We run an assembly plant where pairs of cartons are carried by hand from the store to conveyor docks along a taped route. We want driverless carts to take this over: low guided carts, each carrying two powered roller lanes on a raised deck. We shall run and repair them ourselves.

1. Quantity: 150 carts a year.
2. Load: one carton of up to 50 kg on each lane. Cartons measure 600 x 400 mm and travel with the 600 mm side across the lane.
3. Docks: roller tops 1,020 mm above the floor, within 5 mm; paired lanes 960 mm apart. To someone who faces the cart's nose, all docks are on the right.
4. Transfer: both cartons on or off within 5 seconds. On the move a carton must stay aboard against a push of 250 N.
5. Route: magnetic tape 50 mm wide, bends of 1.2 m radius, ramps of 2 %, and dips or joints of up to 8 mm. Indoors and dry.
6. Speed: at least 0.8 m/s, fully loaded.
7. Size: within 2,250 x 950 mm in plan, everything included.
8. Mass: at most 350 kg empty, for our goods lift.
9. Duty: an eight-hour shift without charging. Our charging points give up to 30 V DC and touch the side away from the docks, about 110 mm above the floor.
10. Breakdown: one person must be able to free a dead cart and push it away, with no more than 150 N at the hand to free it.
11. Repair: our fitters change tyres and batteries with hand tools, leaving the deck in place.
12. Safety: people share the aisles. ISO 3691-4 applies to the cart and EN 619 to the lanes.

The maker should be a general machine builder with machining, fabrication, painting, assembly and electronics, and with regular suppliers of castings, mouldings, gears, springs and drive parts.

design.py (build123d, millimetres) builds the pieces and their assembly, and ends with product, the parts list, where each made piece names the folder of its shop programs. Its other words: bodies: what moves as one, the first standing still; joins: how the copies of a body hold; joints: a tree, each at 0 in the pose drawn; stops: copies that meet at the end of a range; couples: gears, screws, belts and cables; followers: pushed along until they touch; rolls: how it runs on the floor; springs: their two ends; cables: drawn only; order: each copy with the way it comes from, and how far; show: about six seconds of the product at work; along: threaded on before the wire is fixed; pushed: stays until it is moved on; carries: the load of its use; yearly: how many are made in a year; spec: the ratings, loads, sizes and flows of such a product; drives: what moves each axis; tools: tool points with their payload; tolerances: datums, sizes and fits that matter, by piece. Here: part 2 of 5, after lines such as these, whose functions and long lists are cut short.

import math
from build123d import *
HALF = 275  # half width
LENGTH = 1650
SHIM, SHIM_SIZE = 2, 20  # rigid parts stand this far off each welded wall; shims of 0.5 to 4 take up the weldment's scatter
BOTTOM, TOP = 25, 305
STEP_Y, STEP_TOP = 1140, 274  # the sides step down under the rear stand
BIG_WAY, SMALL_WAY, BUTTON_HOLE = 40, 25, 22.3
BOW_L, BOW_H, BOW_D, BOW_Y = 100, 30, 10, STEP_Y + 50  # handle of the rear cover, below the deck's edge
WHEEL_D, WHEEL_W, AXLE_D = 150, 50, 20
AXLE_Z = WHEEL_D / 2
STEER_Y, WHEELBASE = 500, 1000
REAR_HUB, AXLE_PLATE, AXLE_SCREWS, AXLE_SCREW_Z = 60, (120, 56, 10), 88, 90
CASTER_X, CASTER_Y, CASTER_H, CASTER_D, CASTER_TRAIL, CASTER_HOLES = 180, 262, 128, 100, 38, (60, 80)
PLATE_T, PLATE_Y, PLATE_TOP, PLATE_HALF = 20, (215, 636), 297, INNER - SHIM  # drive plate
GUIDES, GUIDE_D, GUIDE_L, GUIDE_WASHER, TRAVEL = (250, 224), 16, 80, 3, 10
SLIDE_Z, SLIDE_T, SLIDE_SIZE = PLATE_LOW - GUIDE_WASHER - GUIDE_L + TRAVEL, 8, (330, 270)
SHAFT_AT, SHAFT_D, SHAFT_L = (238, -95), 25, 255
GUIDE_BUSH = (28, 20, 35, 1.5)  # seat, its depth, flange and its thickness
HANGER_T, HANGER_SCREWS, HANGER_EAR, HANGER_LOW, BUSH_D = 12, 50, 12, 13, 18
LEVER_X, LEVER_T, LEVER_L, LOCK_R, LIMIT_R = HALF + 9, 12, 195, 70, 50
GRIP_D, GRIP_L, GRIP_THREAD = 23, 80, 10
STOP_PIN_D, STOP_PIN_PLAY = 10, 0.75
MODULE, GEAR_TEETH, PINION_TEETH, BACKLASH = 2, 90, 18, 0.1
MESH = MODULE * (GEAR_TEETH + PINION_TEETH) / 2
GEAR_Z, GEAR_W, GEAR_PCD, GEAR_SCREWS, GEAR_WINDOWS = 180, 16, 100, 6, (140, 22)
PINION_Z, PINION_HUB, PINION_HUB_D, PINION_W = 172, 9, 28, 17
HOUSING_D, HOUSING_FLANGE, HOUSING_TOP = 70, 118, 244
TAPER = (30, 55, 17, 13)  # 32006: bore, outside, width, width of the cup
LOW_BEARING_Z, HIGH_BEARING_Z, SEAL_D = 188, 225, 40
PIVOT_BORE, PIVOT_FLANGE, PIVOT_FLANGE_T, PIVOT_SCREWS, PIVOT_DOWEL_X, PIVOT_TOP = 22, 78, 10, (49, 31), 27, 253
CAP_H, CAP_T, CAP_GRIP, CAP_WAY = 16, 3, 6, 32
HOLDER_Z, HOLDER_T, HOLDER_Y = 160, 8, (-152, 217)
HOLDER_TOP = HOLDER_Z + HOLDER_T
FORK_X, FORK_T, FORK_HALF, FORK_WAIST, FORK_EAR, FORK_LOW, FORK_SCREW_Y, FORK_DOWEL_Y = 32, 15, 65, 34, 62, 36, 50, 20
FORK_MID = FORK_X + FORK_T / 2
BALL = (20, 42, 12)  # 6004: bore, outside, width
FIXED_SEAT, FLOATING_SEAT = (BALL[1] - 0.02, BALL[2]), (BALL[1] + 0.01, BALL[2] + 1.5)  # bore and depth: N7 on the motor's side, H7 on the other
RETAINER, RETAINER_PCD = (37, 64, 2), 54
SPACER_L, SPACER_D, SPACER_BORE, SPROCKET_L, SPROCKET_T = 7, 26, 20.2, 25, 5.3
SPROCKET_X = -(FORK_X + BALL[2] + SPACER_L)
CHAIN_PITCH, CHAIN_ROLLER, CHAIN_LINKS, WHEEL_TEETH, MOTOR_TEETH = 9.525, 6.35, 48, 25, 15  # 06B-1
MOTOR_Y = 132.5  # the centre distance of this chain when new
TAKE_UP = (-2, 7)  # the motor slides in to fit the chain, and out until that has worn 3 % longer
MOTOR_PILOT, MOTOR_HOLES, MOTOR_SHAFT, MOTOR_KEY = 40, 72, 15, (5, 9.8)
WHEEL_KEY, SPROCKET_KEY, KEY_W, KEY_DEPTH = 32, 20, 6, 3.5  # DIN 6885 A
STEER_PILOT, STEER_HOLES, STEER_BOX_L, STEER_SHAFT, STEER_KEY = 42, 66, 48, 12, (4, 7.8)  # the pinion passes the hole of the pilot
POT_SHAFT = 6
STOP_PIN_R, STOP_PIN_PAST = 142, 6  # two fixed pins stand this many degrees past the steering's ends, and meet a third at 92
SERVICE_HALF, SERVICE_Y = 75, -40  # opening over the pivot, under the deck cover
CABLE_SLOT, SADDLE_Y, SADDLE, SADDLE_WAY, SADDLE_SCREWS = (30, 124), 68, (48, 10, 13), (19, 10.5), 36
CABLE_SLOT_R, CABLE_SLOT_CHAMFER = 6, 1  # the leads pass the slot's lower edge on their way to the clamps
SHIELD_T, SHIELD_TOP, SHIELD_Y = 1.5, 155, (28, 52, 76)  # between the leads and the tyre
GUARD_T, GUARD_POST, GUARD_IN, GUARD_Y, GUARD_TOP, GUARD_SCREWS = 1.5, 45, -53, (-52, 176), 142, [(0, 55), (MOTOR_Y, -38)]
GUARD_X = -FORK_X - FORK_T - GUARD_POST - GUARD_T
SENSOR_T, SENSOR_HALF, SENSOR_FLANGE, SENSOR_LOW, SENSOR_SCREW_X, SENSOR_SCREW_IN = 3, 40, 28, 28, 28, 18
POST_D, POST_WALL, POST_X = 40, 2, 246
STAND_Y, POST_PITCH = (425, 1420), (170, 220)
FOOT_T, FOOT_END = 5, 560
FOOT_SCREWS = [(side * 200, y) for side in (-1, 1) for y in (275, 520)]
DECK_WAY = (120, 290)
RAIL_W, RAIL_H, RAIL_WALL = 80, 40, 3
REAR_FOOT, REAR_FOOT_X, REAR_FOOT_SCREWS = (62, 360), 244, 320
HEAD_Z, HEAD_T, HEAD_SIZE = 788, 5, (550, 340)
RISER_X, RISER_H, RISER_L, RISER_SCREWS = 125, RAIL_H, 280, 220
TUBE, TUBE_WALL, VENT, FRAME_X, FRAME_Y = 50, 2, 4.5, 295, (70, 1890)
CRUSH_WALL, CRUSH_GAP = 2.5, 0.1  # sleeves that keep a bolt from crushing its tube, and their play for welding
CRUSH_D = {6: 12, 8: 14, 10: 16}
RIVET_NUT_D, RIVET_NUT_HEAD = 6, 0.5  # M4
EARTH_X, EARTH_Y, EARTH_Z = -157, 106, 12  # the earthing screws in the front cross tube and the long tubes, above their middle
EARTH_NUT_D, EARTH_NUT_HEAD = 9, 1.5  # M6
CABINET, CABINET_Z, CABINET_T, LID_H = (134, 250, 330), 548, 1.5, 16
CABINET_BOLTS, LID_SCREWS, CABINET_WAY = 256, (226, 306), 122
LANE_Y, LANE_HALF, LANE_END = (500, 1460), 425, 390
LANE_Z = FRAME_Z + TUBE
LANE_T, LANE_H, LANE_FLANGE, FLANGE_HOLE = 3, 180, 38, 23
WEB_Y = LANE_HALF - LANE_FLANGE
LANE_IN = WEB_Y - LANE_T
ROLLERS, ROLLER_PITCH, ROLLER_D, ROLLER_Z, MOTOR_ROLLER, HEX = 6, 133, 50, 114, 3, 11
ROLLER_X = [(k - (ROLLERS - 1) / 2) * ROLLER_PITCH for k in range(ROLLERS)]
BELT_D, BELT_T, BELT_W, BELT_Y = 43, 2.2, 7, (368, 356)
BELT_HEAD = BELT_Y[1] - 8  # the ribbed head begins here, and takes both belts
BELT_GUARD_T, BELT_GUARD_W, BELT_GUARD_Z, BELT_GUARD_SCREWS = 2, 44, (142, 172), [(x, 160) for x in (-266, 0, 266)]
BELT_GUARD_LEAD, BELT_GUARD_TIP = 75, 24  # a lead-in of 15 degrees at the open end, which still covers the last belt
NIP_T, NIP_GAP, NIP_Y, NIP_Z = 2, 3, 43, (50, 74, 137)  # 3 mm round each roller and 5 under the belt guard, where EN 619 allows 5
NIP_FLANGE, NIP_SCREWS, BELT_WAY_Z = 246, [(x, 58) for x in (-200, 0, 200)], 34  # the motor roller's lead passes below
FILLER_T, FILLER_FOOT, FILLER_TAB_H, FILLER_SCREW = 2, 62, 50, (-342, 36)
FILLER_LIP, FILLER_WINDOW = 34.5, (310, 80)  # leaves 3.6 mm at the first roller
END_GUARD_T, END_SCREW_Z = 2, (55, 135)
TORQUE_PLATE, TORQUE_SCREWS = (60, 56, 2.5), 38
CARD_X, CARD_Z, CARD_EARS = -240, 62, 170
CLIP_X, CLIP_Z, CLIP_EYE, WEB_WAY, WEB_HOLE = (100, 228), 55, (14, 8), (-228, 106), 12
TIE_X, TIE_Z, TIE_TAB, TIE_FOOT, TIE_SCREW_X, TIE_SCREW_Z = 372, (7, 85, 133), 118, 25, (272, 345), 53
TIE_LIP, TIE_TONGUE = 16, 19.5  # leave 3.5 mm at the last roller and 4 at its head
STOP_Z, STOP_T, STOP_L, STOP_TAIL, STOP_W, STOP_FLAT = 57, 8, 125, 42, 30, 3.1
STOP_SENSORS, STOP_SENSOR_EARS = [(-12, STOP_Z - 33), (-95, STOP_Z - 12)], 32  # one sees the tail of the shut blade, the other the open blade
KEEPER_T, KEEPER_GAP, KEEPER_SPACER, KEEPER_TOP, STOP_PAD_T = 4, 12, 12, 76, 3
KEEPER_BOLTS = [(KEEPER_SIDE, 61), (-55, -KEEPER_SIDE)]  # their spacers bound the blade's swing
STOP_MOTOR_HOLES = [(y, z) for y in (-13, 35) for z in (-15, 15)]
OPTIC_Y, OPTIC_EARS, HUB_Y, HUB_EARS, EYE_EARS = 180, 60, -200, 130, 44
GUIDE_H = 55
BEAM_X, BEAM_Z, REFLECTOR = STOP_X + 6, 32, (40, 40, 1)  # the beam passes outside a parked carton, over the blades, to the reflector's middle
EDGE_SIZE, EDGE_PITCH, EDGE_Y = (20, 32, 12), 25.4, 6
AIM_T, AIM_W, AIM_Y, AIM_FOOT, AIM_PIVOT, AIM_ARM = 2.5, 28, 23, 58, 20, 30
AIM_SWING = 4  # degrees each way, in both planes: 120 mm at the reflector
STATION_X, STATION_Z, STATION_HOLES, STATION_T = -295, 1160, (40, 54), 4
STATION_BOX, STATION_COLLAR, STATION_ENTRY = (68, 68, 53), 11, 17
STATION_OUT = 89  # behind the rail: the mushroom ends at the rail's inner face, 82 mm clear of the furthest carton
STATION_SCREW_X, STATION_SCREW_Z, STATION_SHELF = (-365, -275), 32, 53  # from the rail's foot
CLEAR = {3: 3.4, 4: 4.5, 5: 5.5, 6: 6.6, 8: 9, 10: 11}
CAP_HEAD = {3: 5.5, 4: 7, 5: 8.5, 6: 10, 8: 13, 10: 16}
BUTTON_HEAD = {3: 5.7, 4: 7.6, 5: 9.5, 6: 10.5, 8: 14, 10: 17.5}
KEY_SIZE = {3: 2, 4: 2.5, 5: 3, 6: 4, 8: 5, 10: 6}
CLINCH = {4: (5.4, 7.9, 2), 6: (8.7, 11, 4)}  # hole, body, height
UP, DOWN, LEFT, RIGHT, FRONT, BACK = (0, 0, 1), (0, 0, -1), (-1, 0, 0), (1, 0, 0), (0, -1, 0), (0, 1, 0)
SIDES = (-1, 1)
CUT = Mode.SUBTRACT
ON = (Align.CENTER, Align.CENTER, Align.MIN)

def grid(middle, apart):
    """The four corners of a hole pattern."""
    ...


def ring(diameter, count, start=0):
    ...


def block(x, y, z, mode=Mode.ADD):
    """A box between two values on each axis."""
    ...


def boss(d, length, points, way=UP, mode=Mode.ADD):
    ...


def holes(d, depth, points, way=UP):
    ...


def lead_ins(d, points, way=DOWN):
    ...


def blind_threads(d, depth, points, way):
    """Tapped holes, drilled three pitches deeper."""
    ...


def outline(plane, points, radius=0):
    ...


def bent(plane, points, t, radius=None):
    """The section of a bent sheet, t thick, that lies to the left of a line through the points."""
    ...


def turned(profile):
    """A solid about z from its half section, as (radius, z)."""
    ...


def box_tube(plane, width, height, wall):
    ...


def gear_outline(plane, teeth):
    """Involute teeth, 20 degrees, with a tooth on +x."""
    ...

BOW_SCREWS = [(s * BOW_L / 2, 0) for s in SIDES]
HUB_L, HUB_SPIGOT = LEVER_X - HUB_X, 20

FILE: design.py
def make_release_lever():
    with BuildPart() as lever:
        with BuildSketch():
            with Locations((LEVER_L / 2, 0)):
                SlotCenterToCenter(LEVER_L, 32)
            Circle(HUB_SPIGOT / 2 + LEVER_T)
            Circle(HUB_SPIGOT / 2 + 0.1, mode=CUT)
            with Locations((LOCK_R, 0)):
                Circle(12 / 2, mode=CUT)  # index plunger M12 x 1.5
            with Locations((LIMIT_R, 0)):
                Circle(STOP_PIN_D / 2, mode=CUT)  # limit pin
            with Locations((LEVER_L, 0)):
                Circle(GRIP_THREAD / 2, mode=CUT)
        extrude(amount=LEVER_T)
    return lever.part


# ================================================================ steering; heights from the floor
HOUSING_R, CUP_R = HOUSING_D / 2 - 0.025, TAPER[1] / 2
CUP_SEAT = CUP_R - 0.015  # P7
HOUSING_OUTSIDE = [(HOUSING_R - 0.8, GEAR_Z), (HOUSING_R, GEAR_Z + 0.8), (HOUSING_R, GEAR_Z + GEAR_W), (HOUSING_FLANGE / 2, GEAR_Z + GEAR_W), (HOUSING_FLANGE / 2, SLIDE_Z),
                   (HOUSING_R, SLIDE_Z), (HOUSING_R, HOUSING_TOP - 0.8), (HOUSING_R - 0.8, HOUSING_TOP)]
LOW_BEARING_TOP = LOW_BEARING_Z + TAPER[2]
HOUSING_INSIDE = [(CUP_SEAT + 0.8, GEAR_Z), (CUP_SEAT, GEAR_Z + 0.8), (CUP_SEAT, LOW_BEARING_TOP), (24, LOW_BEARING_TOP), (24, HIGH_BEARING_Z), (CUP_SEAT, HIGH_BEARING_Z),
                  (CUP_SEAT, HOUSING_TOP - 0.8), (CUP_SEAT + 0.8, HOUSING_TOP)]


def make_pivot_housing():
    with BuildPart() as housing:
        add(turned(HOUSING_OUTSIDE + HOUSING_INSIDE[::-1]))
        holes(CLEAR[8], SLIDE_Z - GEAR_Z, [(*p, GEAR_Z) for p in ring(GEAR_PCD, GEAR_SCREWS)])
    return housing.part


NUT_Z = HIGH_BEARING_Z + TAPER[2]
PIVOT_R = TAPER[0] / 2  # h6: the pivot draws out of both cones, and leaves the seal whole
PIVOT_OUTSIDE = [(PIVOT_R - 1, PIVOT_TOP), (PIVOT_R, PIVOT_TOP - 1), (PIVOT_R, LOW_BEARING_Z), (SEAL_D / 2 - 1, LOW_BEARING_Z), (SEAL_D / 2, LOW_BEARING_Z - 2),
                 (SEAL_D / 2, HOLDER_TOP + PIVOT_FLANGE_T), (PIVOT_FLANGE / 2, HOLDER_TOP + PIVOT_FLANGE_T), (PIVOT_FLANGE / 2, HOLDER_TOP)]
PIVOT_MOUTH = [(PIVOT_BORE / 2 + 6, HOLDER_TOP), (PIVOT_BORE / 2 + 2.5, HOLDER_TOP + 4), (PIVOT_BORE / 2, HOLDER_TOP + 12)]  # flared for the cables
PIVOT_LIP = [(PIVOT_BORE / 2 + 1.5, PIVOT_TOP), (PIVOT_BORE / 2, PIVOT_TOP - 3)]
PIVOT_HOLES, PIVOT_DOWELS = grid((0, 0), PIVOT_SCREWS), [(s * PIVOT_DOWEL_X, 0) for s in SIDES]


def make_pivot():
    """Hollow, with a thread M30 x 1.5 for the lock nut."""
    with BuildPart() as pivot:
        add(turned(PIVOT_OUTSIDE + PIVOT_MOUTH + PIVOT_LIP[::-1]))
        for d, places in ((8, PIVOT_HOLES), (6, PIVOT_DOWELS)):
            holes(d, PIVOT_FLANGE_T, [(*p, HOLDER_TOP) for p in places])
        lead_ins(6, [(*p, HOLDER_TOP) for p in PIVOT_DOWELS], UP)
    return pivot.part


CAP_R = CUP_SEAT + 0.04  # pressed into the housing
CAP_PROFILE = [(CAP_R - CAP_T, -CAP_GRIP + 1), (CAP_R - 0.6, -CAP_GRIP + 1), (CAP_R, -CAP_GRIP + 2), (CAP_R, 0), (31, 0), (31, CAP_H - 2), (29, CAP_H), (CAP_WAY / 2, CAP_H), (CAP_WAY / 2, CAP_H - CAP_T), (CAP_R - CAP_T, CAP_H - CAP_T)]


def make_dust_cap():
    return turned(CAP_PROFILE)


def make_steering_gear():
    with BuildPart() as gear:
        extrude(gear_outline(Plane.XY, GEAR_TEETH), GEAR_W, dir=UP)
        holes(HOUSING_D, GEAR_W, [(0, 0, 0)])
        lead_ins(HOUSING_D, [(0, 0, GEAR_W)])
        holes(CLEAR[8], GEAR_W, [(*p, 0) for p in ring(GEAR_PCD, GEAR_SCREWS)])
        holes(GEAR_WINDOWS[1], GEAR_W, [(*p, 0) for p in ring(GEAR_WINDOWS[0], GEAR_SCREWS, 30)])
    return gear.part


def pinion(bore):
    with BuildPart() as gear:
        Cylinder(PINION_HUB_D / 2, PINION_HUB, align=ON)
        extrude(gear_outline(Plane.XY.offset(PINION_HUB), PINION_TEETH), PINION_W, dir=UP)
        Hole(bore / 2)
        lead_ins(bore, [(0, 0, 0)], UP)
        holes(4, PINION_HUB_D, [(0, 0, PINION_HUB / 2)], BACK)  # set screw
    return gear.part


def make_steering_pinion():
    with BuildPart() as gear:
        add(pinion(STEER_SHAFT))
        block((0, STEER_KEY[1]), (-STEER_KEY[0] / 2, STEER_KEY[0] / 2), (0, PINION_HUB + PINION_W), CUT)
    return gear.part


def make_sensor_pinion():
    return pinion(POT_SHAFT)


FORK_SCREWS = grid((0, 0), (2 * FORK_MID, 2 * FORK_SCREW_Y))
FORK_DOWELS = grid((0, 0), (2 * FORK_MID, 2 * FORK_DOWEL_Y))
STEER_SCREWS = grid((MESH, 0), (STEER_HOLES, STEER_HOLES))
BRACKET_SCREWS = [(s * SENSOR_SCREW_X, y) for s in SIDES for y in (HOLDER_Y[0] + SENSOR_SCREW_IN, HOLDER_Y[1] - SENSOR_SCREW_IN)]
SADDLE_HOLES, SADDLE_Z = grid((0, 0), (SADDLE_SCREWS, 2 * SADDLE_Y)), HOLDER_Z - SADDLE[2]
MOTOR_SCREWS = grid((MOTOR_Y, AXLE_Z), (MOTOR_HOLES, MOTOR_HOLES))


def make_holder_plate():
    front, back = HOLDER_Y
    plan = [(-44, front), (44, front), (56, -48), (MESH + 46, -48), (MESH + 46, 48), (56, 48), (44, back), (-44, back), (-56, back - 36), (-56, -48)]
    with BuildPart() as plate:
        extrude(outline(Plane.XY, plan, 6), HOLDER_T)
        with BuildSketch():  # the leads bend out of the pivot in here
            RectangleRounded(*CABLE_SLOT, CABLE_SLOT_R)
        extrude(amount=HOLDER_T, mode=CUT)
        chamfer(plate.faces().sort_by(Axis.Z)[0].inner_wires()[0].edges(), CABLE_SLOT_CHAMFER)
        for d, places in ((STEER_PILOT, [(MESH, 0)]), (10.2, [(0, -MESH)]), (CLEAR[8], PIVOT_HOLES), (8, FORK_SCREWS), (6, STEER_SCREWS + FORK_DOWELS + PIVOT_DOWELS),
                          (STOP_PIN_D, [(0, STOP_PIN_R)]), (4, SADDLE_HOLES), (5, BRACKET_SCREWS)):
            holes(d, HOLDER_T, [(*p, 0) for p in places])
        lead_ins(STEER_PILOT, [(MESH, 0, 0)], UP)
        lead_ins(6, [(*p, HOLDER_T) for p in FORK_DOWELS + PIVOT_DOWELS])
    return plate.part


def make_tyre_shield():
    """The leads lie on it from the pivot's mouth to their clamps."""
    half = [(SHIELD_Y[2], SADDLE_Z), (SHIELD_Y[1], SADDLE_Z), (SHIELD_Y[0], SHIELD_TOP)]
    with BuildPart() as shield:
        extrude(bent(Plane.YZ, half + [(-y, z) for y, z in half[::-1]], SHIELD_T), SADDLE[0] / 2, both=True)
        holes(CLEAR[4], SHIELD_T, [(*p, SADDLE_Z) for p in SADDLE_HOLES], DOWN)
    return shield.part


# ================================================================ drive wheel
FORK_TOP = HOLDER_Z - AXLE_Z
EAR_Y, MOTOR_LOW, FORK_CORNER = FORK_TOP - FORK_EAR, 48, 7
CHEEK_END = MOTOR_Y + TAKE_UP[1] + 46
FORK_FRONT = [(-FORK_HALF, FORK_TOP), (-FORK_HALF, EAR_Y), (-FORK_WAIST, EAR_Y)]
SHORT_FORK = [*FORK_FRONT, (-FORK_WAIST, -FORK_LOW), (FORK_WAIST, -FORK_LOW), *[(-x, y) for x, y in FORK_FRONT[::-1]]]
LONG_FORK = [*FORK_FRONT, (-FORK_WAIST, -MOTOR_LOW), (FORK_WAIST, -MOTOR_LOW), (FORK_WAIST, EAR_Y), (FORK_HALF + 1, EAR_Y), (FORK_HALF + 1, -MOTOR_LOW), (CHEEK_END, -MOTOR_LOW), (CHEEK_END, FORK_TOP)]
FORK_DOWEL_HOLES, FORK_SCREW_HOLES = ([(s * y, FORK_TOP, -FORK_T / 2) for s in SIDES] for y in (FORK_DOWEL_Y, FORK_SCREW_Y))
FORK_DOWEL_DEPTH, RETAINER_HOLES, CHEEK_THREAD = 14, ring(RETAINER_PCD, 3, 90), 10


def fork_cheek(plan, seat):
    """The origin lies on the axle, in the inner face; the cheek lies behind it."""
    with BuildPart() as cheek:
        extrude(outline(Plane.XY, plan, FORK_CORNER), FORK_T, dir=DOWN)
        holes(*seat, [(0, 0, 0)], DOWN)
        holes(BALL[1] - 6, FORK_T, [(0, 0, 0)], DOWN)
        lead_ins(seat[0], [(0, 0, 0)])
        holes(CLEAR[8], FORK_EAR, FORK_SCREW_HOLES, FRONT)
        holes(6, FORK_DOWEL_DEPTH, FORK_DOWEL_HOLES, FRONT)
        lead_ins(6, FORK_DOWEL_HOLES, FRONT)
    return cheek.part


def make_short_cheek():
    """Its bearing floats."""
    return fork_cheek(SHORT_FORK, FLOATING_SEAT)


def make_motor_cheek():
    """Its bearing locates the axle, between the seat's floor and the retainer."""
    slot = TAKE_UP[1] - TAKE_UP[0]
    with BuildPart() as cheek:
        add(fork_cheek(LONG_FORK, FIXED_SEAT))
        with BuildSketch():  # slots to tension the chain
            with Locations((MOTOR_Y + sum(TAKE_UP) / 2, 0)):
                SlotCenterToCenter(slot, MOTOR_PILOT + 0.2)
                with GridLocations(MOTOR_HOLES, MOTOR_HOLES, 2, 2):
                    SlotCenterToCenter(slot, CLEAR[8])
        extrude(amount=-FORK_T, mode=CUT)
        blind_threads(4, CHEEK_THREAD, [(*p, 0) for p in RETAINER_HOLES], DOWN)
        holes(5, FORK_T, [(*p, -FORK_T) for p in GUARD_SCREWS])  # tapped through
    return cheek.part


def make_bearing_retainer():
    with BuildPart() as retainer:
        with BuildSketch():
            Circle(RETAINER[1] / 2)
            Circle(RETAINER[0] / 2, mode=CUT)
            with Locations(*RETAINER_HOLES):
                Circle(CLEAR[4] / 2, mode=CUT)
        extrude(amount=RETAINER[2])
    return retainer.part


AXLE_R, AXLE_END, AXLE_TAIL = AXLE_D / 2, -SPROCKET_X + SPROCKET_L - 0.5, -FORK_X - BALL[2] - 1
AXLE_LONG = [(AXLE_R - 0.8, AXLE_END), (AXLE_R, AXLE_END - 0.8), (AXLE_R, -WHEEL_W / 2), (SPACER_D / 2, -WHEEL_W / 2)]
TAIL_SEAT = AXLE_R + 0.005  # k6; on the long end the sprocket screw clamps the bearing
AXLE_SHORT = [(AXLE_R - 0.8, AXLE_TAIL), (TAIL_SEAT, AXLE_TAIL + 0.8), (TAIL_SEAT, -FORK_X), (SPACER_D / 2, -FORK_X)]
AXLE_KEYS = [(0, WHEEL_KEY), (-SPROCKET_X + SPROCKET_L / 2 - 1, SPROCKET_KEY)]
AXLE_THREAD = 18


def make_drive_axle():
    with BuildPart() as axle:
        add(turned([(0, AXLE_END), *AXLE_LONG, *AXLE_SHORT[::-1], (0, AXLE_TAIL)]))
        with BuildSketch(Plane.YZ.offset(AXLE_R - KEY_DEPTH)):
            for z, length in AXLE_KEYS:
                with Locations((0, z)):
                    SlotOverall(length, KEY_W, rotation=90)
        extrude(amount=KEY_W, mode=CUT)
        blind_threads(8, AXLE_THREAD, [(0, 0, AXLE_END)], DOWN)
    return axle.part


def make_axle_spacer():
    with BuildPart() as spacer:
        Cylinder(SPACER_D / 2, SPACER_L, align=ON)
        Hole(SPACER_BORE / 2)
        lead_ins(SPACER_BORE, [(0, 0, 0)], UP)
    return spacer.part


def make_chain_guard():
    """Stands on two posts in the motor cheek."""
    line = [(GUARD_IN, GUARD_TOP), (GUARD_X, GUARD_TOP), (GUARD_X, BOTTOM), (GUARD_IN, BOTTOM)]
    (front, back), relief = GUARD_Y, 2 * GUARD_T + 2
    with BuildPart() as guard:
        extrude(bent(Plane.XZ.offset(relief - back), line, GUARD_T), back - front - 2 * relief)
        extrude(bent(Plane.XY.offset(BOTTOM + relief), [(GUARD_IN, back), (GUARD_X, back), (GUARD_X, front), (GUARD_IN, front)], GUARD_T), GUARD_TOP - BOTTOM - 2 * relief)
        holes(CLEAR[5], GUARD_T, [(GUARD_X, y, AXLE_Z + z) for y, z in GUARD_SCREWS], RIGHT)
    return guard.part


SENSOR_SCREW_Z = SENSOR_LOW + 15 - HOLDER_Z


def make_sensor_bracket():
    with BuildPart() as bracket:
        extrude(bent(Plane.YZ, [(SENSOR_FLANGE, 0), (0, 0), (0, SENSOR_LOW - HOLDER_Z)], SENSOR_T, 4), SENSOR_HALF, both=True)
        holes(CLEAR[5], SENSOR_T, [(s * SENSOR_SCREW_X, SENSOR_SCREW_IN, 0) for s in SIDES], DOWN)
        holes(CLEAR[4], SENSOR_T, [(s * SENSOR_SCREW_X, 0, SENSOR_SCREW_Z) for s in SIDES], BACK)
    return bracket.part


# ================================================================ stands and upper frame
POST_FOOT = (PLATE_TOP + FOOT_T, STEP_TOP + RAIL_H + FOOT_T)
POSTS = [grid((0, y), (2 * POST_X, pitch)) for y, pitch in zip(STAND_Y, POST_PITCH)]
RAIL_L, RAIL_X = LENGTH - STEP_Y - 8, HALF - RAIL_W / 2
RAIL_MID = (LENGTH + STEP_Y) / 2
CRUSH_HOLE = {bolt: d + CRUSH_GAP for bolt, d in CRUSH_D.items()}
REAR_FOOT_HOLES = grid((0, STAND_Y[1]), (2 * REAR_FOOT_X, REAR_FOOT_SCREWS))
RISER_HOLES = grid((0, 0), (2 * RISER_X, RISER_SCREWS))
CABINET_HOLES = grid((STAND_Y[0], CABINET_Z), (POST_PITCH[0], CABINET_BOLTS))
LANE_BOLT_Y = [y + s * (WEB_Y + FLANGE_HOLE) for y in LANE_Y for s in SIDES]
FRAME_MID = sum(FRAME_Y) / 2
EYE_HOLES = [(0, y + s * EYE_EARS / 2 - FRAME_MID, TUBE / 2) for y in LANE_Y for s in SIDES]
LONG_EARTH, CROSS_EARTH = (-TUBE / 2, EARTH_Y - FRAME_MID, EARTH_Z), (EARTH_X, -TUBE / 2, EARTH_Z)
RAIL_HOLES = [(x - RAIL_X, y - RAIL_MID) for x, y in REAR_FOOT_HOLES if x > 0]
POST_HOLES = [(-POST_D / 2, 0, CABINET_Z + s * CABINET_BOLTS / 2 - POST_FOOT[0]) for s in SIDES]  # cabinet bolts


def make_front_foot():
    middle = (PLATE_Y[0] + FOOT_END) / 2
    with BuildPart() as foot:
        with BuildSketch():
            with Locations((0, middle - STAND_Y[0])):
                RectangleRounded(2 * PLATE_HALF, FOOT_END - PLATE_Y[0], 4)
            with Locations((0, FOOT_END - STAND_Y[0])):  # over the pivot
                RectangleRounded(2 * SERVICE_HALF, 2 * (FOOT_END - STEER_Y - SERVICE_Y), 20, mode=CUT)
            for d, places in ((CLEAR[10], FOOT_SCREWS), (BIG_WAY, [DECK_WAY]), (9, POSTS[0])):  # the last are vents
                with Locations(*[(x, y - STAND_Y[0]) for x, y in places]):
                    Circle(d / 2, mode=CUT)
        extrude(amount=FOOT_T)
    return foot.part


def make_rear_foot():
    with BuildPart() as foot:
        with BuildSketch():
            RectangleRounded(*REAR_FOOT, 6)
            with GridLocations(1, REAR_FOOT_SCREWS, 1, 2):
                Circle(CLEAR[8] / 2, mode=CUT)
            with GridLocations(1, POST_PITCH[1], 1, 2):  # vents of the posts
                Circle(4.5, mode=CUT)
        extrude(amount=FOOT_T)
    return foot.part


def make_foot_rail():
    with BuildPart() as rail:
        extrude(box_tube(Plane.XZ, RAIL_W, RAIL_H, RAIL_WALL), RAIL_L / 2, both=True)
        with Locations(*RAIL_HOLES):
            Hole(CRUSH_HOLE[10] / 2)
    return rail.part


def post(foot):
    with BuildPart() as tube:
        Cylinder(POST_D / 2, HEAD_Z - foot, align=ON)
        Hole(POST_D / 2 - POST_WALL)
    return tube.part


def make_front_post():
    return post(POST_FOOT[0])


def make_cabinet_post():
    with BuildPart() as tube:
        add(make_front_post())
        holes(CRUSH_HOLE[6], POST_D, POST_HOLES, RIGHT)
    return tube.part


def make_rear_post():
    return post(POST_FOOT[1])


def make_head_plate():
    with BuildPart() as plate:
        with BuildSketch():
            RectangleRounded(*HEAD_SIZE, 8)
            RectangleRounded(190, 270, 20, mode=CUT)
            with GridLocations(420, 1, 2, 1):
                RectangleRounded(100, 110, 12, mode=CUT)
            with Locations(*RISER_HOLES):
                Circle(CLEAR[10] / 2, mode=CUT)
        extrude(amount=HEAD_T)
    return plate.part


def make_riser():
    with BuildPart() as riser:
        extrude(box_tube(Plane.XZ, TUBE, RISER_H, RAIL_WALL), RISER_L / 2, both=True)
        with GridLocations(1, RISER_SCREWS, 1, 2):
            Hole(CRUSH_HOLE[10] / 2)
    return riser.part


def make_long_tube():
    with BuildPart() as tube:
        extrude(box_tube(Plane.XZ, TUBE, TUBE, TUBE_WALL), (FRAME_Y[1] - FRAME_Y[0]) / 2, both=True)
        with Locations(*[(0, y - FRAME_MID) for y in LANE_BOLT_Y]):
            Hole(CRUSH_HOLE[8] / 2)
        holes(RIVET_NUT_D, TUBE_WALL, EYE_HOLES, DOWN)
        holes(EARTH_NUT_D, TUBE_WALL, [LONG_EARTH], RIGHT)
    return tube.part


def crush_sleeve(bolt, length):
    with BuildPart() as sleeve:
        Cylinder(CRUSH_D[bolt] / 2, length, align=ON)
        Hole(CRUSH_D[bolt] / 2 - CRUSH_WALL)
    return sleeve.part


def make_frame_sleeve():
    return crush_sleeve(10, RISER_H)


def make_lane_sleeve():
    return crush_sleeve(8, TUBE)


def make_post_sleeve():
    return crush_sleeve(6, POST_D)


def make_cross_tube():
    with BuildPart() as tube:
        extrude(box_tube(Plane.YZ, TUBE, TUBE, TUBE_WALL), FRAME_X - TUBE / 2, both=True)
        holes(VENT, TUBE_WALL, [(0, 0, -TUBE / 2)])
    return tube.part


def make_front_cross_tube():
    with BuildPart() as tube:
        add(make_cross_tube())
        holes(EARTH_NUT_D, TUBE_WALL, [CROSS_EARTH], BACK)
    return tube.part


# ================================================================ lanes
TORQUE_HOLES = [ROLLER_X[MOTOR_ROLLER] + s * TORQUE_SCREWS / 2 for s in SIDES]
CARD_HOLES = [CARD_X + s * CARD_EARS / 2 for s in SIDES]
BELT_WAY = (WEB_WAY[0], BELT_WAY_Z)
RELIEF = 2 * LANE_T + 2  # a flange ends this far from a corner


def channel_with(open_end, fixings):
    """The origin lies at the foot of the web's outer face. open_end: the side of x where the tie is. fixings: hole diameters, each with its places in the web."""
    out = -LANE_FLANGE
    with BuildPart() as channel:
        extrude(bent(Plane.YZ, [(out, 0), (LANE_T, 0), (LANE_T, LANE_H), (out, LANE_H)], LANE_T), LANE_END - RELIEF, both=True)
        extrude(bent(Plane.XY.offset(RELIEF), [(LANE_END, out), (LANE_END, LANE_T), (-LANE_END, LANE_T), (-LANE_END, out)], LANE_T), LANE_H - 2 * RELIEF)
        with BuildSketch(Plane.XZ):
            with Locations(*[(x, ROLLER_Z) for x in ROLLER_X]):
                RegularPolygon((HEX + 0.3) / 2, 6, major_radius=False)  # 11 mm hexagon axles
            with Locations(*[(open_end * x, TIE_SCREW_Z) for x in TIE_SCREW_X], (open_end * FILLER_SCREW[0], FILLER_SCREW[1])):
                Circle(CLEAR[6] / 2)
            for d, places in fixings:
                with Locations(*places):
                    Circle(d / 2)
        extrude(amount=-LANE_T, mode=CUT)
        holes(CLEAR[8], LANE_H, [(s * FRAME_X, -FLANGE_HOLE, 0) for s in SIDES])
        holes(CLEAR[8], 2 * LANE_END, [(-LANE_END, -FLANGE_HOLE, z) for z in END_SCREW_Z], RIGHT)
    return channel.part


def make_lane_channel():
    return channel_with(1, [(CLINCH[4][0], [(x, ROLLER_Z) for x in TORQUE_HOLES]), (3, [(x, CARD_Z) for x in CARD_HOLES] + [(x, CLIP_Z) for x in CLIP_X]), (WEB_HOLE, [WEB_WAY])])


def make_belt_channel():
    return channel_with(-1, [(3, BELT_GUARD_SCREWS + NIP_SCREWS), (WEB_HOLE, [BELT_WAY])])


def make_belt_guard():
    """Covers the belts from above, and steers a carton in that arrives aside; drawn in the place of its channel."""
    (low, high), end, edge = BELT_GUARD_Z, LANE_END - RELIEF, LANE_T + BELT_GUARD_W
    with BuildPart() as guard:
        extrude(bent(Plane.YZ, [(LANE_T, high), (LANE_T, low), (edge, low)], BELT_GUARD_T), end, both=True)
        extrude(outline(Plane.XY.offset(low), [(-end, LANE_T + BELT_GUARD_TIP), (BELT_GUARD_LEAD - end, edge), (-end, edge)]), BELT_GUARD_T, dir=UP, mode=CUT)
        holes(CLEAR[3], BELT_GUARD_T, [(x, LANE_T, z) for x, z in BELT_GUARD_SCREWS], BACK)
    return guard.part


def make_nip_guard():
    """Shuts the belts off from the lane and from below; the rollers pass through it. Drawn in the place of its channel."""
    (low, floor, top), open_end, closed_end = NIP_Z, LANE_T + 1 - TIE_X, LANE_END - FILLER_T - 1
    with BuildPart() as guard:
        extrude(bent(Plane.YZ.offset(open_end), [(NIP_Y, top), (NIP_Y, floor), (LANE_T, floor), (LANE_T, low)], NIP_T), closed_end - open_end, dir=RIGHT)
        holes(ROLLER_D + 2 * NIP_GAP, NIP_T, [(x, NIP_Y, ROLLER_Z) for x in ROLLER_X], BACK)
        for s in SIDES:  # the flange ends before the tabs of tie and filler
            block((s * NIP_FLANGE, s * LANE_END), (LANE_T, LANE_T + 2.5 * NIP_T), (low, floor), CUT)
        block((open_end, ROLLER_X[0]), (NIP_Y, NIP_Y + NIP_T), (TIE_Z[2] - 2 * LANE_T, top), CUT)  # under the tie's lip
        holes(CLEAR[3], NIP_T, [(x, LANE_T, z) for x, z in NIP_SCREWS], BACK)
    return guard.part


def make_nip_filler():
    """Lies against the end guard, and fills the first roller's nip with its lip, below the cartons."""
    top, relief = TIE_Z[2], 2 * FILLER_T + 2
    with BuildPart() as filler:
        extrude(bent(Plane.XZ, [(FILLER_LIP, top), (0, top), (0, 0), (FILLER_FOOT, 0)], FILLER_T), LANE_IN - relief, both=True)
        extrude(bent(Plane.XY.offset(relief), [(FILLER_FOOT, LANE_IN), (0, LANE_IN), (0, -LANE_IN), (FILLER_FOOT, -LANE_IN)], FILLER_T), FILLER_TAB_H - relief)
        block((0, FILLER_LIP), (WEB_Y - NIP_Y - 2 * NIP_T, LANE_IN), (top - relief, top), CUT)  # the lip ends at the nip guard
        holes(CLEAR[6], 2 * LANE_IN, [(LANE_END + FILLER_SCREW[0], -LANE_IN, FILLER_SCREW[1])], BACK)
        with BuildSketch(Plane.YZ):  # the end guard closes these
            with Locations((0, top / 2)), GridLocations(FILLER_WINDOW[0] + 40, 1, 2, 1):
                RectangleRounded(*FILLER_WINDOW, 12)
        extrude(amount=FILLER_T, mode=CUT)
    return filler.part


def make_end_guard():
    with BuildPart() as guard:
        extrude(bent(Plane.XZ, [(-LANE_FLANGE, 0), (0, 0), (0, LANE_H), (-LANE_FLANGE, LANE_H)], END_GUARD_T), LANE_HALF, both=True)
        holes(CLEAR[8], END_GUARD_T, [(0, s * (WEB_Y + FLANGE_HOLE), z) for s in SIDES for z in END_SCREW_Z], LEFT)
    return guard.part


def guide_rail(open_end, reach):
    """The origin lies at the foot of its outer face. It has a flange at the lane's closed end; at the open one its upright runs on flat to reach."""
    line = [(-open_end * LANE_END, LANE_FLANGE), (-open_end * LANE_END, 0), (open_end * reach, 0)]
    with BuildPart() as rail:
        extrude(bent(Plane.YZ, [(0, GUIDE_H), (0, 0), (LANE_FLANGE, 0)], LANE_T), LANE_END - RELIEF, both=True)
        extrude(bent(Plane.XY.offset(RELIEF), line[::open_end], LANE_T), GUIDE_H - RELIEF, dir=UP)
        fillet(rail.edges().filter_by(Axis.Y).group_by(Axis.X)[-1 if open_end > 0 else 0], 4)
        holes(CLEAR[8], LANE_T, [(s * FRAME_X, LANE_FLANGE - FLANGE_HOLE, 0) for s in SIDES])
    return rail.part


AIM_X = BEAM_X - EDGE_SIZE[2] / 2
AIM_SCREWS = [(-AIM_PIVOT, 0), (-AIM_PIVOT - AIM_ARM, 0)]
EDGE_HOLES = [(0, s * EDGE_PITCH / 2) for s in SIDES]


def make_guide_rail():
    """The front one, which carries the edge sensor."""
    with BuildPart() as rail:
        add(guide_rail(1, LANE_END))
        holes(3, LANE_T, [(AIM_X + x, AIM_Y + y, 0) for x, y in AIM_SCREWS])
    return rail.part


def make_rear_guide_rail():
    """Carries the reflector and the stop station."""
    with BuildPart() as rail:
        add(guide_rail(-1, BEAM_X + REFLECTOR[0] / 2 + 2.5))
        holes(CLEAR[4], LANE_T, [(-x, 0, STATION_SCREW_Z) for x in STATION_SCREW_X], BACK)
    return rail.part


def make_aiming_bracket():
    """Swings on the rail about one screw, and the sensor tilts on it about another; a screw in an arc slot locks each. The sensor lies against x = 0."""
    lower = (EDGE_Y, BEAM_Z - LANE_T - EDGE_PITCH / 2)
    with BuildPart() as bracket:
        extrude(bent(Plane.XZ, [(-AIM_FOOT, 0), (0, 0), (0, GUIDE_H - LANE_T)], AIM_T), AIM_W / 2, both=True)
        for plane, pivot, arm, toward in ((Plane.XY, AIM_SCREWS[0], AIM_ARM, 180), (Plane.YZ.offset(-AIM_T), lower, EDGE_PITCH, 90)):
            with BuildSketch(plane):
                with Locations(pivot):
                    Circle(CLEAR[3] / 2)
                SlotArc(Edge.make_circle(arm, Plane((*pivot, 0)), toward - AIM_SWING, toward + AIM_SWING), CLEAR[3])
            extrude(amount=AIM_T, mode=CUT)
    return bracket.part


def make_lane_tie():
    """Closes the open end up to the rollers, fills the last one's nip with its lip, and carries the load stop."""
    (low, high, top), half = TIE_Z, LANE_IN
    with BuildPart() as tie:
        extrude(bent(Plane.XZ, [(-TIE_FOOT, low), (0, low), (0, top), (-TIE_LIP, top)], LANE_T), half - RELIEF, both=True)
        extrude(bent(Plane.XY.offset(low + RELIEF), [(-TIE_TAB, -half), (0, -half), (0, half), (-TIE_TAB, half)], LANE_T), high - low - RELIEF)
        block((-TIE_TONGUE, -TIE_LIP), (BELT_HEAD + 2, BELT_Y[0] - BELT_W / 2 - 2), (top - LANE_T, top))  # at the head's free track
        holes(CLEAR[6], LANE_T, [(0, y, STOP_Z + z) for y, z in KEEPER_BOLTS], LEFT)
        holes(CLEAR[6], 2 * half, [(x - TIE_X, -half, TIE_SCREW_Z) for x in TIE_SCREW_X], BACK)
        holes(14, LANE_T, [(0, 0, STOP_Z)], LEFT)
        holes(CLEAR[4], LANE_T, [(0, y, STOP_Z + z) for y, z in STOP_MOTOR_HOLES], LEFT)
        holes(3, LANE_T, [(0, y + s * ears / 2, STOP_Z) for y, ears in ((OPTIC_Y, OPTIC_EARS), (HUB_Y, HUB_EARS)) for s in SIDES], LEFT)
        holes(16, LANE_T, [(0, OPTIC_Y, STOP_Z)], LEFT)
        holes(9, LANE_T, [(0, *p) for p in STOP_SENSORS], LEFT)
        holes(3, LANE_T, [(0, y + s * STOP_SENSOR_EARS / 2, z) for y, z in STOP_SENSORS for s in SIDES], LEFT)
    return tie.part


def make_load_stop():
    with BuildPart() as blade:
        with BuildSketch():
            with Locations((0, (STOP_L - STOP_W / 2) / 2)):
                SlotOverall(STOP_L + STOP_W / 2, STOP_W, rotation=90)
            RectangleRounded(STOP_W, 2 * STOP_TAIL, 3)  # the tail is the sensor's flag
            Circle(8.2 / 2, mode=CUT)  # D-shaft 8 mm, 7 over the flat
            with Locations((STOP_FLAT + 1, 0)):
                Rectangle(2, 8)
        extrude(amount=STOP_T)
        holes(4, STOP_W, [(0, 0, STOP_T / 2)], RIGHT)  # set screw on the flat
    return blade.part


def stop_band(t):
    band = [(33, KEEPER_TOP), (-26, KEEPER_TOP), (-70, 32), (-70, -33), (-40, -33), (-40, 20), (-14, 46), (33, 46)]
    with BuildPart() as plate:
        extrude(outline(Plane.XY, band, 8), t, dir=UP)
        holes(CLEAR[6], t, [(*p, 0) for p in KEEPER_BOLTS])
    return plate.part


def make_stop_keeper():
    """The blade swings behind it and leans on it, so that the motor's shaft bears no carton."""
    return stop_band(KEEPER_T)


def make_stop_pad():
    """Backs the blade against a push from the dock."""
    return stop_band(STOP_PAD_T)


def make_torque_plate():
    width, height, t = TORQUE_PLATE
    with BuildPart() as plate:
        with BuildSketch():
            with Locations((0, 12 - height / 2)):
                RectangleRounded(width, height, 8)
            RegularPolygon((HEX + 0.2) / 2, 6, major_radius=False, mode=CUT)
            with GridLocations(TORQUE_SCREWS, 1, 2, 1):
                Circle(CLEAR[4] / 2, mode=CUT)
        extrude(amount=t)
    return plate.part


RAIL_Z = LANE_Z + LANE_H
STATION_FOOT = [(x, RAIL_Z + STATION_SCREW_Z) for x in STATION_SCREW_X]

def make_station_plate():
    """Holds the stop station behind the rear rail, out of the cartons' way. The origin lies on the rail's outer face, level with the button."""
    foot = [(x - STATION_X, z - STATION_Z) for x, z in STATION_FOOT]
    half, left, low, shelf, straight = STATION_BOX[0] / 2, foot[0][0] - 12, foot[0][1] - 22, RAIL_Z + STATION_SHELF - STATION_Z, 3 * STATION_T
    line = [(STATION_OUT, half), (STATION_OUT, shelf), (0, shelf), (0, low)]
    with BuildPart() as plate:
        extrude(bent(Plane.YZ.offset(left), line, STATION_T), half - left, dir=RIGHT)
        narrower = [(left, straight), (-half, STATION_OUT - straight), (-half, STATION_OUT + STATION_T), (left, STATION_OUT + STATION_T)]
        extrude(outline(Plane.XY.offset(low), narrower), half - low, dir=UP, mode=CUT)
        fillet(plate.edges().filter_by(Axis.Y).group_by(Axis.Z)[0] + plate.edges().filter_by(Axis.Y).group_by(Axis.Z)[-1], 3)
        holes(CLEAR[4], STATION_T, [(x, 0, z) for x, z in foot] + [(x, STATION_OUT, z) for x, z in grid((0, 0), STATION_HOLES)], BACK)
        holes(10, STATION_T, [(0, STATION_OUT - STATION_ENTRY, shelf)], DOWN)  # under the cable's gland
    return plate.part


# ================================================================ bought: fasteners and small parts
def hexagon_bolt(d, length):
    """ISO 4017, threaded up to the head."""
    with BuildPart() as bolt:
        with BuildSketch(Plane.XY.offset(0.4)):
            RegularPolygon(CAP_HEAD[d] / 2, 6, major_radius=False)
        extrude(amount=0.65 * d - 0.4)
        face = CAP_HEAD[d] / 2 - 0.7
        add(turned([(0, -length), (d / 2 - 0.6, -length), (d / 2, 0.6 - length), (d / 2, 0), (face, 0), (face, 0.4), (0, 0.4)]))
    return bolt.part


def screw(kind, d, length):
    """ISO 4762 cap screw, ISO 7380 button screw or ISO 4017 bolt."""
    if kind == "ISO4017":
        return hexagon_bolt(d, length)
    cap = kind == "ISO4762"
    r, h = (CAP_HEAD[d] / 2, d) if cap else (BUTTON_HEAD[d] / 2, 0.55 * d)
    head = [(r, 0.9 * h), (0.9 * r, h)] if cap else [(r, 0.15 * h), (0.85 * r, 0.55 * h), (0.5 * r, h)]
    with BuildPart() as part:
        add(turned([(0, -length), (d / 2 - 0.4, -length), (d / 2, 0.4 - length), (d / 2, 0), (r, 0), *head, (0, h)]))
        with BuildSketch(Plane.XY.offset(h)):
            RegularPolygon((1.25 if cap else 1) * KEY_SIZE[d] / 2, 6, major_radius=False)
        extrude(amount=-0.55 * h, mode=CUT)
    return part.part


def nut(d, flats, height, flange=0):
    with BuildPart() as part:
        with BuildSketch():
            RegularPolygon(flats / 2, 6, major_radius=False)
        extrude(amount=height)
        if flange:
            Cylinder(flange / 2, 0.2 * d, align=ON)
        Hole(d / 2)
    return part.part


def washer(bore, outside, t):
    return turned([(bore / 2, 0), (outside / 2, 0), (outside / 2, t), (bore / 2, t)])


def pin(d, length):
    return turned([(0, 0), (d / 2 - 0.5, 0), (d / 2, 0.5), (d / 2, length - 0.5), (d / 2 - 0.5, length), (0, length)])


def spring_pin(d, length):
    """ISO 8752, closed up as it sits in its hole."""
    with BuildPart() as part:
        add(pin(d, length))
        Hole(0.3 * d)
    return part.part


def set_screw(d, length):
    return turned([(0, -length), (d / 2 - 0.5, -length), (d / 2, 0.5 - length), (d / 2, 0), (d / 4, 0), (d / 4, -2), (0, -2)])


def key(length):
    with BuildPart() as part:
        with BuildSketch():
            SlotOverall(length, KEY_W)
        extrude(amount=KEY_W)
    return part.part


def grommet(hole, t):
    r, lip = hole / 2, round(0.07 * hole, 1)
    bore = r - lip - 0.5
    return turned([(bore, 2), (r + lip, 2), (r + lip, 0), (r, 0), (r, -t), (r + lip, -t), (r + lip, -t - 2), (bore, -t - 2)])


def tube_plug(width, height, wall):
    with BuildPart() as plug:
        with BuildSketch():
            RectangleRounded(width, height, 2 * wall)
        extrude(amount=4)
        extrude(box_tube(Plane.XY, width - 2 * wall, height - 2 * wall, 2), -10)
    return plug.part


def clinch_nut(d):
    hole, body, height = CLINCH[d]
    return turned([(d / 2, -0.9), (hole / 2, -0.9), (hole / 2, 0), (body / 2, 0), (body / 2, height), (d / 2, height)])


def make_rivet_nut():
    """Drawn as set, with its fold behind the tube's wall."""
    r, t = RIVET_NUT_D / 2, TUBE_WALL
    return turned([(2.35, RIVET_NUT_HEAD), (3.45, RIVET_NUT_HEAD), (3.45, 0), (r, 0), (r, -t), (4, -t), (4, -t - 1), (r, -t - 1), (r, -8), (2, -8), (2, -3.5), (2.35, -3.5)])


def make_earthing_nut():
    """A rivet nut too, with a flat head."""
    r, t = EARTH_NUT_D / 2, TUBE_WALL
    return turned([(3.5, EARTH_NUT_HEAD), (6.5, EARTH_NUT_HEAD), (6.5, 0), (r, 0), (r, -t), (6, -t), (6, -t - 1.5), (r, -t - 1.5), (r, -11), (3, -11), (3, -4), (3.5, -4)])


def standoff(d, flats, length, stud, depth):
    with BuildPart() as part:
        with BuildSketch():
            RegularPolygon(flats / 2, 6, major_radius=False)
        extrude(amount=length)
        boss(d, stud, [(0, 0, 0)], DOWN)
        holes(d, depth, [(0, 0, length)], DOWN)
    return part.part


def make_shim():
    """Slotted, for an M8 screw."""
    with BuildPart() as shim:
        with BuildSketch():
            RectangleRounded(SHIM_SIZE, SHIM_SIZE, 2)
            with Locations((SHIM_SIZE / 2, 0)):
                SlotCenterToCenter(SHIM_SIZE, CLEAR[8], mode=CUT)
        extrude(amount=SHIM)
    return shim.part


def make_cover_handle():
    with BuildPart() as handle:
        with BuildLine(Plane.XZ) as bow:
            FilletPolyline((-BOW_L / 2, 0), (-BOW_L / 2, BOW_H - BOW_D / 2), (BOW_L / 2, BOW_H - BOW_D / 2), (BOW_L / 2, 0), radius=12)
        with BuildSketch():
            with Locations(BOW_SCREWS[0]):
                Circle(BOW_D / 2)
        sweep(path=bow.line)
        holes(5, 12, [(*p, 0) for p in BOW_SCREWS])
    return handle.part


def make_lever_handle():
    with BuildPart() as handle:
        Cylinder(GRIP_D / 2, GRIP_L, align=ON)
        fillet(handle.edges().group_by(Axis.Z)[-1], 6)
        boss(GRIP_THREAD, LEVER_T, [(0, 0, 0)], DOWN)
    return handle.part


def make_cable_clip():
    with BuildPart() as clip:
        down, out = CLIP_EYE
        block((-6, 6), (-down, 6), (0, 1.5))
        boss(2 * out, 12, [(-6, -down, out)], RIGHT)
        holes(2 * out - 3, 12, [(-6, -down, out)], RIGHT)
        holes(CLEAR[3], 1.5, [(0, 0, 0)])
    return clip.part


def make_guide_screw():
    """Shoulder screw ISO 7379."""
    with BuildPart() as part:
        add(turned([(0, -18), (5.4, -18), (6, -17.4), (6, 0), (GUIDE_D / 2, 0), (GUIDE_D / 2, GUIDE_L), (12, GUIDE_L), (12, GUIDE_L + 11), (0, GUIDE_L + 11)]))
        with BuildSketch(Plane.XY.offset(GUIDE_L + 11)):
            RegularPolygon(4, 6, major_radius=False)
        extrude(amount=-6, mode=CUT)
    return part.part


def make_hanger_bush():
    return turned([(8.04, 1), (12, 1), (12, 0), (BUSH_D / 2, 0), (BUSH_D / 2, -11), (8.04, -11)])


def make_guide_bush():
    (seat, depth, flange, t), bore = GUIDE_BUSH, SHAFT_D / 2 + 0.03
    return turned([(bore + 0.4, t), (flange / 2, t), (flange / 2, 0), (seat / 2, 0), (seat / 2, 1.2 - depth), (seat / 2 - 0.7, -depth), (bore, -depth), (bore, t - 0.4)])


def make_plunger_body():
    with BuildPart() as body:
        add(nut(6.1, 14, 7))
        boss(12, 20, [(0, 0, 0)], DOWN)
        Hole(6.1 / 2)
    return body.part


def make_plunger_pin():
    return turned([(0, -26), (2.4, -26), (3, -25.4), (3, 7), (7, 7), (7, 20), (12.5, 23), (12.5, 29), (10, 31), (0, 31)])


def make_cable_saddle():
    """Clamps the pivot's leads to the holder; its rubber insert is left out"""
    with BuildPart() as saddle:
        Box(*SADDLE, align=ON)
        block((-SADDLE_WAY[0] / 2, SADDLE_WAY[0] / 2), (-SADDLE[1], SADDLE[1]), (SADDLE[2] - SADDLE_WAY[1], SADDLE[2]), CUT)
        holes(CLEAR[4], SADDLE[2], [(s * SADDLE_SCREWS / 2, 0, 0) for s in SIDES])
    return saddle.part


def slotted_nut(d, outside, height):
    with BuildPart() as part:
        add(washer(d, outside, height))
        with PolarLocations(outside / 2, 4):
            Box(4, 5, 2 * height, mode=CUT)
    return part.part


def make_pivot_seal():
    return turned([(CUP_R, 0), (CUP_R, 7), (CUP_R - 1.5, 7), (CUP_R - 1.5, 2), (23, 2), (23, 6), (SEAL_D / 2, 5), (SEAL_D / 2, 4), (21.5, 0)])


def make_taper_cup():
    return turned([(22.5, 0), (CUP_R, 0), (CUP_R, TAPER[3]), (25.8, TAPER[3])])


def make_taper_cone():
    return turned([(PIVOT_R, 0), (19, 0), (22.72, 1), (25.76, TAPER[3]), (22, 14), (21, TAPER[2]), (PIVOT_R, TAPER[2])])


def make_inner_ring():
    return washer(BALL[0], 27, BALL[2])


def make_outer_ring():
    r, w = BALL[1] / 2, BALL[2]
    return turned([(r, 0), (r, w), (17.8, w), (17.8, w - 0.3), (13.55, w - 0.3), (13.55, 0.3), (17.8, 0.3), (17.8, 0)])


# ================================================================ bought: wheels and drives
def make_caster_plate():
    with BuildPart() as plate:
        with BuildSketch():
            RectangleRounded(85, 100, 7)
            with GridLocations(*CASTER_HOLES, 2, 2):
                Circle(CLEAR[8] / 2, mode=CUT)
        extrude(amount=-3)
        add(turned([(0, -3), (23, -3), (29, -7.5), (6, -7.5), (6, -16.7), (9, -16.7), (6, -19.7), (0, -19.7)]))  # race and king pin
    return plate.part


CASTER_AXLE = (0, CASTER_TRAIL, CASTER_D / 2 - CASTER_H)


def make_caster_fork():
    z = CASTER_AXLE[2]
    with BuildPart() as fork:
        extrude(bent(Plane.XZ, [(24.5, z - 14), (24.5, -13), (-24.5, -13), (-24.5, z - 14)], 3.5), CASTER_D, both=True)
        extrude(outline(Plane.YZ, [(-32, -12), (32, -12), (CASTER_TRAIL + 14, z - 13), (CASTER_TRAIL - 10, z - 13), (-32, -24)], 4), 40, both=True, mode=Mode.INTERSECT)
        add(turned([(0, -13), (32, -13), (29, -7.6), (0, -7.6)]))
        holes(12.2, 20, [(0, 0, -20)])
        boss(10, 62, [(-31, CASTER_TRAIL, z)], RIGHT)
        for s in SIDES:
            boss(17, 6, [(s * 24.5, CASTER_TRAIL, z)], (s, 0, 0))
    return fork.part


def make_caster_wheel():
    half = [(5.1, 20.8), (11, 20.8), (11, 6), (36, 6), (38, 20), (45, 20), (CASTER_D / 2, 12)]  # the rounded tread keeps the swing clear of the sides
    return turned(half + [(r, -z) for r, z in half[::-1]])


def make_tread():
    with BuildPart() as tread:
        Cylinder(WHEEL_D / 2, WHEEL_W)
        fillet(tread.edges().filter_by(GeomType.CIRCLE), 3)
        Hole(65)
    return tread.part


def wheel_centre(bore, hub, width):
    half = [(bore / 2, width / 2), (hub / 2, width / 2), (hub / 2, 3), (59, 3), (59, WHEEL_W / 2), (65, WHEEL_W / 2)]
    with BuildPart() as centre:
        add(turned(half + [(r, -z) for r, z in half[::-1]]))
        with PolarLocations((59 + hub / 2) / 2, 6):
            Box(61 - hub / 2, 5, 35)
    return centre.part


def make_rear_wheel():
    return wheel_centre(47, 57, REAR_HUB - 1)


def make_rear_bearings():
    half = [(AXLE_D / 2, REAR_HUB / 2), (12.5, REAR_HUB / 2), (12.5, 29), (23.45, 29), (23.45, 15.5), (12.5, 15.5)]
    return turned(half + [(r, -z) for r, z in half[::-1]])


def make_drive_wheel():
    with BuildPart() as centre:
        add(wheel_centre(AXLE_D, 46, WHEEL_W))
        block((0, 12.8), (-KEY_W / 2, KEY_W / 2), (-WHEEL_W, WHEEL_W), CUT)
    return centre.part


def pitch_radius(teeth):
    return CHAIN_PITCH / 2 / math.sin(math.pi / teeth)


def sprocket(teeth, bore, hub, keyway, first_gap):
    r = pitch_radius(teeth)
    with BuildPart() as part:
        with BuildSketch():
            Circle(r + 2)
            with PolarLocations(r, teeth, first_gap):
                Circle(0.52 * CHAIN_ROLLER, mode=CUT)
                Polygon((-1.4, -2.9), (3, -4.6), (3, 4.6), (-1.4, 2.9), align=None, mode=CUT)
        extrude(amount=SPROCKET_T / 2, both=True)
        boss(hub, SPROCKET_L - SPROCKET_T, [(0, 0, SPROCKET_T / 2)])
        Hole(bore / 2)
        block((0, keyway[1]), (-keyway[0] / 2, keyway[0] / 2), (-SPROCKET_L, SPROCKET_L), CUT)
        holes(6, hub, [(0, 0, 14)], BACK)
    return part.part


def make_chain():
    """The wheel's sprocket lies at the origin, the motor's on +x."""
    r1, r2 = pitch_radius(WHEEL_TEETH), pitch_radius(MOTOR_TEETH)
    lean = math.asin((r1 - r2) / MOTOR_Y)
    wrap1, wrap2 = WHEEL_TEETH * (0.25 + lean / 2 / math.pi), MOTOR_TEETH * (0.25 - lean / 2 / math.pi)
    leave, meet = Vector(r1 * math.sin(lean), r1 * math.cos(lean)), Vector(MOTOR_Y + r2 * math.sin(lean), r2 * math.cos(lean))
    count, pins = CHAIN_LINKS // 2, []
    for k in range(count + 1):
        if k <= wrap1:
            pins.append(Vector(-r1, 0).rotate(Axis.Z, -360 * k / WHEEL_TEETH))
        elif count - k <= wrap2:
            pins.append(Vector(MOTOR_Y, 0) + Vector(r2, 0).rotate(Axis.Z, 360 * (count - k) / MOTOR_TEETH))
        else:
            pins.append(leave + (meet - leave) * ((k - wrap1) / (count - wrap1 - wrap2)))
    pins += [Vector(p.X, -p.Y) for p in pins[-2:0:-1]]
    with BuildPart() as chain:
        with BuildSketch(Plane.XY.offset(2.86), Plane.XY.offset(-5.36)):  # the links' plates run as one band
            for grow, mode in ((4.1, Mode.ADD), (-4.1, CUT)):
                with BuildLine():
                    ends = [Vector(x + (r + grow) * math.sin(lean), s * (r + grow) * math.cos(lean)) for x, r in ((0, r1), (MOTOR_Y, r2)) for s in SIDES]
                    ThreePointArc(ends[0], (-r1 - grow, 0), ends[1])
                    ThreePointArc(ends[2], (MOTOR_Y + r2 + grow, 0), ends[3])
                    Line(ends[0], ends[2])
                    Line(ends[1], ends[3])
                make_face(mode=mode)
        extrude(amount=2.5)
        with Locations(*pins):
            Cylinder(CHAIN_ROLLER / 2, 5.72)
            Cylinder(3.28 / 2, 13.5)
    return chain.part


def gearhead(size, length, pilot, boss_h, shaft, apart, hole, depth):
    """The mounting face lies on z = 0, the shaft comes out along +z."""
    with BuildPart() as case:
        with BuildSketch():
            RectangleRounded(size, size, 6)
        extrude(amount=-length)
        Cylinder(pilot / 2, boss_h, align=ON)
        holes(shaft + 0.1, 30 + boss_h, [(0, 0, -30)])
        holes(hole, depth, [(*p, 0) for p in grid((0, 0), (apart, apart))], DOWN)
    return case.part


def keyed_shaft(d, end, keyway, length):
    with BuildPart() as shaft:
        boss(d, 30 + end, [(0, 0, -30)])
        block((0, keyway[1] - 0.2), (-keyway[0] / 2, keyway[0] / 2), (end - 2 - length, end - 2))
    return shaft.part
